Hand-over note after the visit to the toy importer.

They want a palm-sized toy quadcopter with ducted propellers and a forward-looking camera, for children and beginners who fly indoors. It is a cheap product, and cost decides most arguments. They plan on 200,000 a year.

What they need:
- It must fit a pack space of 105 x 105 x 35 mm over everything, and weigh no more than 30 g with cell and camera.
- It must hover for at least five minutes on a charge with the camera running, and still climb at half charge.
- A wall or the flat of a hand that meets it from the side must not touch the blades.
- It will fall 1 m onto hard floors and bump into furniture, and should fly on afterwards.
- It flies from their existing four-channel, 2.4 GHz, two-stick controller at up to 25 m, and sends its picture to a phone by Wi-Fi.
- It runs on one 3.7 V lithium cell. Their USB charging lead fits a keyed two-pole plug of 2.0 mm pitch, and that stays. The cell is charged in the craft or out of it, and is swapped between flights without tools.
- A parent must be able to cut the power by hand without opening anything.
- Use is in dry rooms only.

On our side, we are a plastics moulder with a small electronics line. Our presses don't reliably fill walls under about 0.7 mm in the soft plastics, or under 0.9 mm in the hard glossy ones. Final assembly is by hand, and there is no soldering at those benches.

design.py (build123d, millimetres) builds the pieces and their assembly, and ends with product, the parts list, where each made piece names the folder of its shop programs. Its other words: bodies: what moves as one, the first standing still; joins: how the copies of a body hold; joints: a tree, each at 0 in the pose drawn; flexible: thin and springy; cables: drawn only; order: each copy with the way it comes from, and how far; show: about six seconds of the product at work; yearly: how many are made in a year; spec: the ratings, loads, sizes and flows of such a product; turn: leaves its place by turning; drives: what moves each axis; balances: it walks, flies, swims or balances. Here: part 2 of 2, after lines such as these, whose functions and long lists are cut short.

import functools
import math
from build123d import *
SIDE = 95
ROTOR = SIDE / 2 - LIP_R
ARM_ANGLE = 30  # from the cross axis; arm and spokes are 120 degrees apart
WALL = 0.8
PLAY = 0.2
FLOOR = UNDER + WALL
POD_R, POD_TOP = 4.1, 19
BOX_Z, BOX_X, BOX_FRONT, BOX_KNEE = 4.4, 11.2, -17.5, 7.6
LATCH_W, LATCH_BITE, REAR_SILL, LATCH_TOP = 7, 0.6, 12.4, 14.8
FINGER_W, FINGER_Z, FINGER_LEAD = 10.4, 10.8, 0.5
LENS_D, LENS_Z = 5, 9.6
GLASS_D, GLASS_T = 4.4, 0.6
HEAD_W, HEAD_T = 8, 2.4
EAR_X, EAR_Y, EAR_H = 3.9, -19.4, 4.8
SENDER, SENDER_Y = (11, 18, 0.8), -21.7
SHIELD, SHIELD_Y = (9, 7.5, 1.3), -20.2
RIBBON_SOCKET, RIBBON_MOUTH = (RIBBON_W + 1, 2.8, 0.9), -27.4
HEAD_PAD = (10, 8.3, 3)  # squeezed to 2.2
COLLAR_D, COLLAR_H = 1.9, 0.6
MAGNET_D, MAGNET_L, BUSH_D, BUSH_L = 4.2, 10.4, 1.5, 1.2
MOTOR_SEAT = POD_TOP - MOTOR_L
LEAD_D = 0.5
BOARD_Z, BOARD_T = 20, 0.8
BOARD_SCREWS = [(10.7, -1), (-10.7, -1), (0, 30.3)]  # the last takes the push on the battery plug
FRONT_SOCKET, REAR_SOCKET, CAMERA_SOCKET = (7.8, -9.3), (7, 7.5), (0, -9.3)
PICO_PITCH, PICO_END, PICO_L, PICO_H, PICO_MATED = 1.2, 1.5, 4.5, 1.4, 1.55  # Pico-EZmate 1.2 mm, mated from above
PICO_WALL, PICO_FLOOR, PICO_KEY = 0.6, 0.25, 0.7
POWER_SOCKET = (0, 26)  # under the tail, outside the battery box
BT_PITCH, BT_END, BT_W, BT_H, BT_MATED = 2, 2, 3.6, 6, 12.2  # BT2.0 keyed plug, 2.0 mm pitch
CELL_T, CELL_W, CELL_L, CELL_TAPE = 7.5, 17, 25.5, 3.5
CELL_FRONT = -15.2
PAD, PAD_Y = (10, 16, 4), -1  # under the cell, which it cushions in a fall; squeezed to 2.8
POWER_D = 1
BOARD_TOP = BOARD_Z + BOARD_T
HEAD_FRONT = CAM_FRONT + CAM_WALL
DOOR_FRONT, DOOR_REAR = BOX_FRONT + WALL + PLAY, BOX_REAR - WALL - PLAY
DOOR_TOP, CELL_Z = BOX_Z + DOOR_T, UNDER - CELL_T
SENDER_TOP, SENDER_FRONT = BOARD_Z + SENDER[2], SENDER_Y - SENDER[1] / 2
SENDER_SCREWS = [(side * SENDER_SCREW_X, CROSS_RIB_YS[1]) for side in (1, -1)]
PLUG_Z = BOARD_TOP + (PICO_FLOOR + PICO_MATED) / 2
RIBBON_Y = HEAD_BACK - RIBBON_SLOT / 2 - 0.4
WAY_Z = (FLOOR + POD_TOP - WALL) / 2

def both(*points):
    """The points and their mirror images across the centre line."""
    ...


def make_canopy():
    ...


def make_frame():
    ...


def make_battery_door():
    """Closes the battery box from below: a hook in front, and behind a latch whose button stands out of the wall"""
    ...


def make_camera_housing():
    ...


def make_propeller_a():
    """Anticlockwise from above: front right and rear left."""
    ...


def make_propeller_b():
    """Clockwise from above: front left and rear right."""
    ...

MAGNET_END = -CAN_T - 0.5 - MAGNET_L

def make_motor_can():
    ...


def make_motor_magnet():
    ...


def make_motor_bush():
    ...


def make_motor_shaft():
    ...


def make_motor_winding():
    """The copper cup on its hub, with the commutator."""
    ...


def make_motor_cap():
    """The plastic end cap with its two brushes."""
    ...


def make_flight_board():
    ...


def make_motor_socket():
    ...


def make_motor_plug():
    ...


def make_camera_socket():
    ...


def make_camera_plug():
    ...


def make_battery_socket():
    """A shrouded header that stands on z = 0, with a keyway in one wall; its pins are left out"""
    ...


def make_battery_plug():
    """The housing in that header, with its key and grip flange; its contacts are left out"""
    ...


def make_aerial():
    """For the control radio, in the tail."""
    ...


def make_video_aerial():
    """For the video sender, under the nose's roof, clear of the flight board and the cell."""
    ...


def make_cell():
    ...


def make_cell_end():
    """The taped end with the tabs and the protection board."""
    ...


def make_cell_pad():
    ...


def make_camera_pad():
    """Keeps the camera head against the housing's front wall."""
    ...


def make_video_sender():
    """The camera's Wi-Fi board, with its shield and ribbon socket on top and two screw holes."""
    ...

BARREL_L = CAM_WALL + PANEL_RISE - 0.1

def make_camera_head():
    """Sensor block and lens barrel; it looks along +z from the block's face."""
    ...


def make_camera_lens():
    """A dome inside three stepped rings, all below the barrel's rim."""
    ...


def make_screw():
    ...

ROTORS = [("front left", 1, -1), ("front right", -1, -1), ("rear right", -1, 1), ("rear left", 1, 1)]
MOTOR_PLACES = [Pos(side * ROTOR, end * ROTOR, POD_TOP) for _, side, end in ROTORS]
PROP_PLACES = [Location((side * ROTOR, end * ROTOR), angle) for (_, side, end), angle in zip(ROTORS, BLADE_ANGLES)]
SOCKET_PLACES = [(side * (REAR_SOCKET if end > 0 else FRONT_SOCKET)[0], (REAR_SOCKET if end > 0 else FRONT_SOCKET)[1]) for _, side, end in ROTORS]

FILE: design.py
if __name__ == "__main__":
    can, magnet, bush, shaft, winding, cap = make_motor_can(), make_motor_magnet(), make_motor_bush(), make_motor_shaft(), make_motor_winding(), make_motor_cap()
    prop_a, prop_b, screw = make_propeller_a(), make_propeller_b(), make_screw()
    motor_socket, motor_plug = make_motor_socket(), make_motor_plug()
    pico_places = [Location((x, y, BOARD_TOP), (0, 0, 180 * (y > 0))) for x, y in SOCKET_PLACES]
    head_place = Location((0, HEAD_FRONT, LENS_Z), (90, 0, 0))
    power_place = Location((*POWER_SOCKET, BOARD_Z), (0, 180, 0))
    assembly = Compound(children=[
        Location() * make_frame(),  # Frame-1
        Location() * make_canopy(),  # Canopy-1
        Location() * make_battery_door(),  # Battery door-1
        Location() * make_camera_housing(),  # Camera housing-1
        *[place * prop_a for place in PROP_PLACES[1::2]],  # Propeller A
        *[place * prop_b for place in PROP_PLACES[::2]],  # Propeller B
        *[place * can for place in MOTOR_PLACES],  # Motor can
        *[place * magnet for place in MOTOR_PLACES],  # Motor magnet
        *[place * Pos(0, 0, z) * bush for place in MOTOR_PLACES for z in (COLLAR_H - BUSH_L - 0.1, MAGNET_END)],  # Motor bush
        *[place * shaft for place in MOTOR_PLACES],  # Motor shaft
        *[place * winding for place in MOTOR_PLACES],  # Motor winding
        *[place * cap for place in MOTOR_PLACES],  # Motor cap
        Pos(0, 0, BOARD_Z) * make_flight_board(),  # Flight board-1
        *[place * motor_socket for place in pico_places],  # Motor socket
        *[place * motor_plug for place in pico_places],  # Motor plug
        Pos(*CAMERA_SOCKET, BOARD_TOP) * make_camera_socket(),  # Camera socket-1
        Pos(*CAMERA_SOCKET, BOARD_TOP) * make_camera_plug(),  # Camera plug-1
        power_place * make_battery_socket(),  # Battery socket-1
        power_place * make_battery_plug(),  # Battery plug-1
        Pos(0, 0, BOARD_TOP) * make_aerial(),  # Aerial-1
        Pos(0, CELL_FRONT, CELL_Z) * make_cell(),  # Cell-1
        Pos(0, CELL_FRONT, CELL_Z) * make_cell_end(),  # Cell end-1
        Pos(0, PAD_Y, DOOR_TOP) * make_cell_pad(),  # Cell pad-1
        Pos(0, SENDER_Y, BOARD_Z) * make_video_sender(),  # Video sender-1
        Pos(0, 0, SENDER_TOP) * make_video_aerial(),  # Video aerial-1
        head_place * make_camera_head(),  # Camera head-1
        head_place * Pos(0, 0, BARREL_L - GLASS_T) * make_camera_lens(),  # Camera lens-1
        head_place * Pos(0, 0, -HEAD_T - HEAD_PAD[2]) * make_camera_pad(),  # Camera pad-1
        *[Pos(x, y, BOARD_TOP) * screw for x, y in BOARD_SCREWS],  # Screw
        *[Pos(x, y, FLOOR) * screw for x, y in both((EAR_X, EAR_Y))],  # Screw
        *[Pos(x, y, SENDER_TOP) * screw for x, y in SENDER_SCREWS],  # Screw
    ])


def way(*points, body="frame"):
    """Points of a cable, each with its heading."""
    return [[body, list(at), list(heading)] for at, heading in points]


def motor_lead(k, pole):
    """From the end cap down into the foot, up the pod's rib, along the arm, through the notch and in a slack arch into its plug; pole 1 is plus, on pin 1."""
    _, side, end = ROTORS[k]
    along = Vector(-side * math.cos(math.radians(ARM_ANGLE)), -end * math.sin(math.radians(ARM_ANGLE)))
    across, up, inward = Vector(-along.Y, along.X) * pole, Vector(0, 0, 1), Vector(0, -end)
    at = lambda u, z: Vector(side * ROTOR, end * ROTOR, z) + along * u + across * (LEAD_D / 2 + 0.02)
    inside, bend = (24.8 if end > 0 else 21.2), 1.7
    x, y = SOCKET_PLACES[k]
    pin = Vector(x + end * pole * PICO_PITCH / 2, y + end * (PICO_L - PICO_WALL) / 2, PLUG_Z)
    riser = at(inside + bend, PLUG_Z)
    crest = Vector((2 * riser.X + pin.X) / 3, riser.Y - end * bend, PLUG_Z + bend)
    return way((at(0.7, MOTOR_SEAT + 0.3), -up), (at(0.7 + bend, MOTOR_SEAT + 0.3 - bend + 0.05), along), (at(4.3, MOTOR_SEAT + 0.6), up), (at(4.3, WAY_Z - bend), up), (at(4.3 + bend, WAY_Z), along),
               (at(inside, WAY_Z), along), (at(inside + bend, WAY_Z + bend), up), (riser, up), (crest, inward), (pin, inward))


def cell_lead(side):
    """From the taped end back under the cell, out beside the door's latch, and in a slack loop up into the plug."""
    bend, x, low, aft = 3 * POWER_D, side * (PAD[0] / 2 + POWER_D), DOOR_TOP + 0.6, Vector(0, 1)
    start, pin = Vector(x, CELL_FRONT + CELL_TAPE / 2, CELL_Z + 1.5), Vector(side * BT_PITCH / 2, POWER_SOCKET[1], BOARD_Z - BT_MATED)
    turn = math.radians(60)
    over = Vector(-side * math.sin(turn), math.cos(turn))
    foot = pin - (over + Vector(0, 0, 1)) * bend
    belly = foot - Vector(-side * (1 - math.cos(turn)), math.sin(turn)) * bend
    return way((start, (0, 0, -1)), ((x, start.Y + bend, start.Z - bend), aft), ((x, BOX_KNEE, low), aft), ((side * (LATCH_W + FINGER_W) / 4, DOOR_REAR, low), aft),
               (belly, aft), (foot, over), (pin, (0, 0, 1)))


def sender_lead(pole):
    """From its pad behind the video sender's shield in a slack arch into its plug."""
    x, pad, bend = pole * PICO_PITCH, SHIELD_Y + SHIELD[1] / 2 + 0.6, 1.5
    return way(((x, pad, SENDER_TOP), (0, 0, 1)), ((x, pad + bend, SENDER_TOP + bend + 0.3), (0, 1, 0)), ((x, CAMERA_SOCKET[1] - (PICO_L - PICO_WALL) / 2, PLUG_Z), (0, 1, 0)))


def ribbon():
    """From the camera head up through the floor, round the video sender's front edge, and in a service loop into the socket on its top."""
    low, front, bend = BOARD_Z - 1.7, SENDER_FRONT - 0.3, 1
    return way(((0, RIBBON_Y, LENS_Z + HEAD_W / 2), (0, 0, 1)), ((0, RIBBON_Y, low - bend), (0, 0, 1)), ((0, RIBBON_Y - bend, low), (0, -1, 0)), ((0, front + bend, low), (0, -1, 0)),
               ((0, front, low + bend), (0, 0, 1)), ((0, front, SENDER_TOP + bend), (0, 0, 1)), ((0, front + bend, SENDER_TOP + 2 * bend), (0, 1, 0)), ((0, RIBBON_MOUTH, SENDER_TOP + RIBBON_SOCKET[2] / 2), (0, 1, 0)))


MOTOR = "type 615 coreless brushed motor with AWG 30 leads, 6 x 15, 0.8 shaft, 3.7 V 0.9 A, 1.5 ohm, 55000 rpm unloaded"
# The cell's protection board reads the thermistor itself, so its plug has two poles
CELL = "lithium polymer pouch cell 751725, 3.7 V, 220 mAh, 30C, with protection board and thermistor"
CAMERA = "VGA camera head 8 x 8 with lens and ribbon, 2.8 V 0.1 W"
PROPELLERS = ["Propeller B-1", "Propeller A-1", "Propeller B-2", "Propeller A-2"]
NUMBERS = (1, 2, 3, 4)
copies = lambda name, count=4: [f"{name}-{n}" for n in range(1, count + 1)]
motor_parts = lambda n: [f"Motor {name}-{n}" for name in ("can", "magnet", "shaft", "winding", "cap")] + [f"Motor bush-{2 * n - 1}", f"Motor bush-{2 * n}"]
from_above = lambda names, travel: {"put": names, "from": [0, 0, 1], "travel": travel}
from_below = lambda names, travel: {"put": names, "from": [0, 0, -1], "travel": travel}

product = {
    "name": "Mini ducted toy quadcopter",
    "yearly": 200000,
    "pieces": {
        "Frame": {"folder": "frame", "material": "PP", "finish": "#323234 plastic"},
        "Canopy": {"folder": "canopy", "material": "ABS", "finish": "#f8701c plastic"},
        "Battery door": {"folder": "battery_door", "material": "PP", "finish": "#323234 plastic"},
        "Camera housing": {"folder": "camera_housing", "material": "ABS", "finish": "#2c2c2e plastic"},
        "Propeller A": {"folder": "propeller_a", "material": "PP", "finish": "#323234 plastic"},
        "Propeller B": {"folder": "propeller_b", "material": "PP", "finish": "#323234 plastic"},
        "Flight board": {"folder": "flight_board", "material": "FR4", "finish": "green"},
        "Cell pad": {"folder": "cell_pad", "material": "foam", "finish": "black foam"},  # soft polyurethane, about 1 N on the door
        "Camera pad": {"folder": "camera_pad", "material": "foam", "finish": "black foam"},  # soft polyurethane
        "Motor can": {"bought": MOTOR, "material": "steel", "finish": "blackened steel", "grams": 0.7},
        "Motor magnet": {"bought": MOTOR, "material": "neodymium magnet", "finish": "nickel", "grams": 0.7},
        "Motor bush": {"bought": MOTOR, "material": "sintered bronze", "finish": "bronze", "grams": 0.01},
        "Motor shaft": {"bought": MOTOR, "material": "stainless steel", "finish": "steel", "grams": 0.07},
        "Motor winding": {"bought": MOTOR, "material": "copper", "finish": "copper", "grams": 0.27},
        "Motor cap": {"bought": MOTOR, "material": "nylon", "finish": "white plastic", "grams": 0.05},
        "Motor socket": {"bought": "Pico-EZmate 1.2 mm header, 2 poles, 3 A", "material": "nylon", "finish": "black plastic", "grams": 0.04},
        "Motor plug": {"bought": "Pico-EZmate 1.2 mm plug, 2 poles, 2.5 A on AWG 30", "material": "nylon", "finish": "white plastic", "grams": 0.03},
        "Camera socket": {"bought": "Pico-EZmate 1.2 mm header, 3 poles, 2 A", "material": "nylon", "finish": "black plastic", "grams": 0.05},
        "Camera plug": {"bought": "Pico-EZmate 1.2 mm plug, 3 poles, 2 A", "material": "nylon", "finish": "white plastic", "grams": 0.04},
        "Battery socket": {"bought": "BT2.0 board socket, 2 poles, 1 mm round pins, 9 A", "material": "nylon", "finish": "white plastic", "grams": 0.15},
        "Battery plug": {"bought": "BT2.0 plug, 2 poles, 9 A", "material": "nylon", "finish": "white plastic", "grams": 0.12},
        "Aerial": {"bought": "wire aerial for 2.4 GHz, 0.5 mm", "material": "copper", "finish": "white plastic", "grams": 0.03, "flexible": True},
        "Video aerial": {"bought": "wire aerial for 2.4 GHz, 0.5 mm", "material": "copper", "finish": "black plastic", "grams": 0.03, "flexible": True},
        "Cell": {"bought": CELL, "material": "foil pouch, lithium polymer", "finish": "silver foil", "grams": 5.7},
        "Cell end": {"bought": CELL, "material": "circuit board under polyimide tape", "finish": "yellow tape", "grams": 0.5},
        "Video sender": {"bought": "Wi-Fi video sender module 11 x 18 with ribbon socket and 2.8 V regulator, 3.7 V 0.6 W", "material": "circuit board", "finish": "dark green plastic", "grams": 0.7},
        "Camera head": {"bought": CAMERA, "material": "plastic", "finish": "black plastic", "grams": 0.3},
        "Camera lens": {"bought": CAMERA, "material": "optical plastic", "finish": "#2a2a8c plastic", "grams": 0.02},
        "Screw": {"bought": "TAPPING 1.4x4"},
    },
    "bodies": {"frame": ["Frame-1"], **{f"{name} rotor": [f"Motor shaft-{n}", f"Motor winding-{n}", prop] for n, (name, _, _), prop in zip(NUMBERS, ROTORS, PROPELLERS)}},
    "joins": [
        ["Canopy-1", "Frame-1", "snap"],  # two eyes over the tray's barbs
        ["Battery door-1", "Frame-1", "snap"],
        *[[f"Motor can-{n}", "Frame-1", "press"] for n in NUMBERS],  # on the pod's three straight crush ribs
        *[[prop, f"Motor shaft-{n}", "press"] for n, prop in zip(NUMBERS, PROPELLERS)],
        *[[name, "Flight board-1", "solder"] for name in [*copies("Motor socket"), "Camera socket-1", "Battery socket-1", "Aerial-1"]],
        ["Video aerial-1", "Video sender-1", "solder"],
        # The plugs hold by the friction of their contacts and pull out by hand
        *[[f"Motor plug-{n}", f"Motor socket-{n}", "press"] for n in NUMBERS],
        ["Camera plug-1", "Camera socket-1", "press"],
        ["Battery plug-1", "Battery socket-1", "press"],
        ["Camera lens-1", "Camera head-1", "glue"],
        ["Cell pad-1", "Cell-1", "glue"],  # self-adhesive
    ],
    "joints": [{"name": name, "type": "hinge", "on": "frame", "moves": f"{name} rotor", "at": [side * ROTOR, end * ROTOR, POD_TOP], "axis": [0, 0, side * end]} for name, side, end in ROTORS],
    # Each rotor turns one way only; peak is the motor's stall torque and speed its unloaded one
    "drives": [{"joint": name, "by": [f"Motor can-{n}", f"Motor shaft-{n}"], "rated": 0.0004, "peak": 0.0014, "speed": 330000, "brake": False} for n, (name, _, _) in zip(NUMBERS, ROTORS)],
    "balances": True,
    # Cell rail: 3.7 V from the 220 mAh 30C cell, 2.2 A in hover at the planned 27 g and 3.5 A at full throttle, by two 1 mm leads, the 9 A plug at J1 and the 8 A fuse F1, which only a short opens.
    # That plug hangs free under the tail: it is the on/off and the hard stop, is pinched from both sides with the door shut, and takes the charger's lead.
    # Logic rail: 3.0 V, 30 mA, from U4 for the controller U1, the inertial sensor U2 (I2C), the radio U3 (SPI, wire aerial) and the rear light; U1 switches the front light on the cell rail.
    # Motors: switched to ground by Q1 to Q4 (5 A) over the 47 milliohm shunts R12 to R15, with flywheel diodes; two leads each to the 2.5 A plugs at J2 to J5. No brakes, no encoders.
    # Each takes 0.5 A in hover (27500 rpm, 0.3 mN m). At full throttle, with the cell's sag: 0.8 A, 35000 rpm and 0.107 N on a fresh cell, 0.093 N at half charge (1.6 and 1.4 x the planned weight in all).
    # Blocked, a motor takes 2.4 A at most; U1 reads each shunt and stops all four once one has passed 1.5 A for 50 ms, in which its winding warms by 5 K.
    # Camera: the video sender takes 0.16 A of the cell rail and a serial line at J6, feeds the head 2.8 V through its ribbon and has its own wire aerial.
    # It stands apart from the flight board, 19 mm ahead of U2, in the air that passes from the nose's vents to the notches at the ducts.
    "cables": [
        *[{"d": LEAD_D, "finish": f"{colour} pvc", "through": motor_lead(k, pole)} for k in range(4) for pole, colour in zip((1, -1), ("red", "blue") if k % 2 else ("white", "black"))],
        *[{"d": POWER_D, "finish": f"{colour} pvc", "through": cell_lead(side)} for side, colour in ((1, "red"), (-1, "black"))],
        *[{"d": LEAD_D, "finish": f"{colour} pvc", "through": sender_lead(pole)} for pole, colour in ((-1, "red"), (0, "black"), (1, "yellow"))],
        {"d": 0.2, "finish": "amber plastic", "through": ribbon()},  # flat and 5 wide, drawn by its thickness
    ],
    "order": [
        {"put": ["Frame-1"]},
        *[from_above(motor_parts(n), 25) for n in NUMBERS],  # each plug then goes up its root block's pocket and through the notch, and waits in the tray
        {"group": "camera", "steps": [{"put": ["Camera housing-1"]}, {"put": ["Camera head-1", "Camera lens-1"], "path": [[0, BARREL_L + PLAY, 0], [0, 0, 15]]}, from_above(["Camera pad-1"], 15)]},
        from_below(["@camera"], 20),
        from_above(["Screw-4", "Screw-5"], 15),
        {"group": "board", "steps": [{"put": ["Flight board-1"]}, from_above([*copies("Motor socket"), "Camera socket-1", "Aerial-1"], 10), from_below(["Battery socket-1"], 10)]},
        from_above(["@board"], 20),
        from_above(copies("Screw", 3), 15),
        {"group": "sender", "steps": [{"put": ["Video sender-1"]}, from_above(["Video aerial-1"], 10)]},
        from_above(["@sender"], 20),
        from_above(["Screw-6", "Screw-7"], 15),
        from_above([*copies("Motor plug"), "Camera plug-1"], 10),  # and the ribbon goes into its socket, which lies open on top
        from_above(["Canopy-1"], 20),
        from_above(PROPELLERS, 10),
        {"group": "cell", "steps": [{"put": ["Cell-1", "Cell end-1"]}, from_below(["Cell pad-1"], 10)]},
        from_below(["@cell"], 20),
        {"put": ["Battery door-1"], "turn": {"at": [0, BOX_FRONT + WALL, DOOR_TOP], "axis": [1, 0, 0], "angle": -12}, "path": [[0, 1.2, -0.3], [0, 0, -15]]},
        from_below(["Battery plug-1"], 20),
    ],
    "show": [
        {"light": True, "seconds": 0.5},
        {"move": {name: 360 for name, _, _ in ROTORS}, "seconds": 1, "steady": True},  # spin up
        {"move": {name: 1800 for name, _, _ in ROTORS}, "seconds": 1.5, "steady": True},  # hover
        {"move": {name: 3240 + 360 * end for name, _, end in ROTORS}, "seconds": 1.5, "steady": True},  # forward: the rear pair runs faster
        {"move": {name: 4680 + 360 * (end + side * end) for name, side, end in ROTORS}, "seconds": 1.5, "steady": True},  # yaw: one diagonal runs faster
    ],
    "spec": {"size": [SIDE, SIDE, 31.6], "grams": 28, "volts": 3.7, "watts": 8.7, "run_hours": 0.084},
}
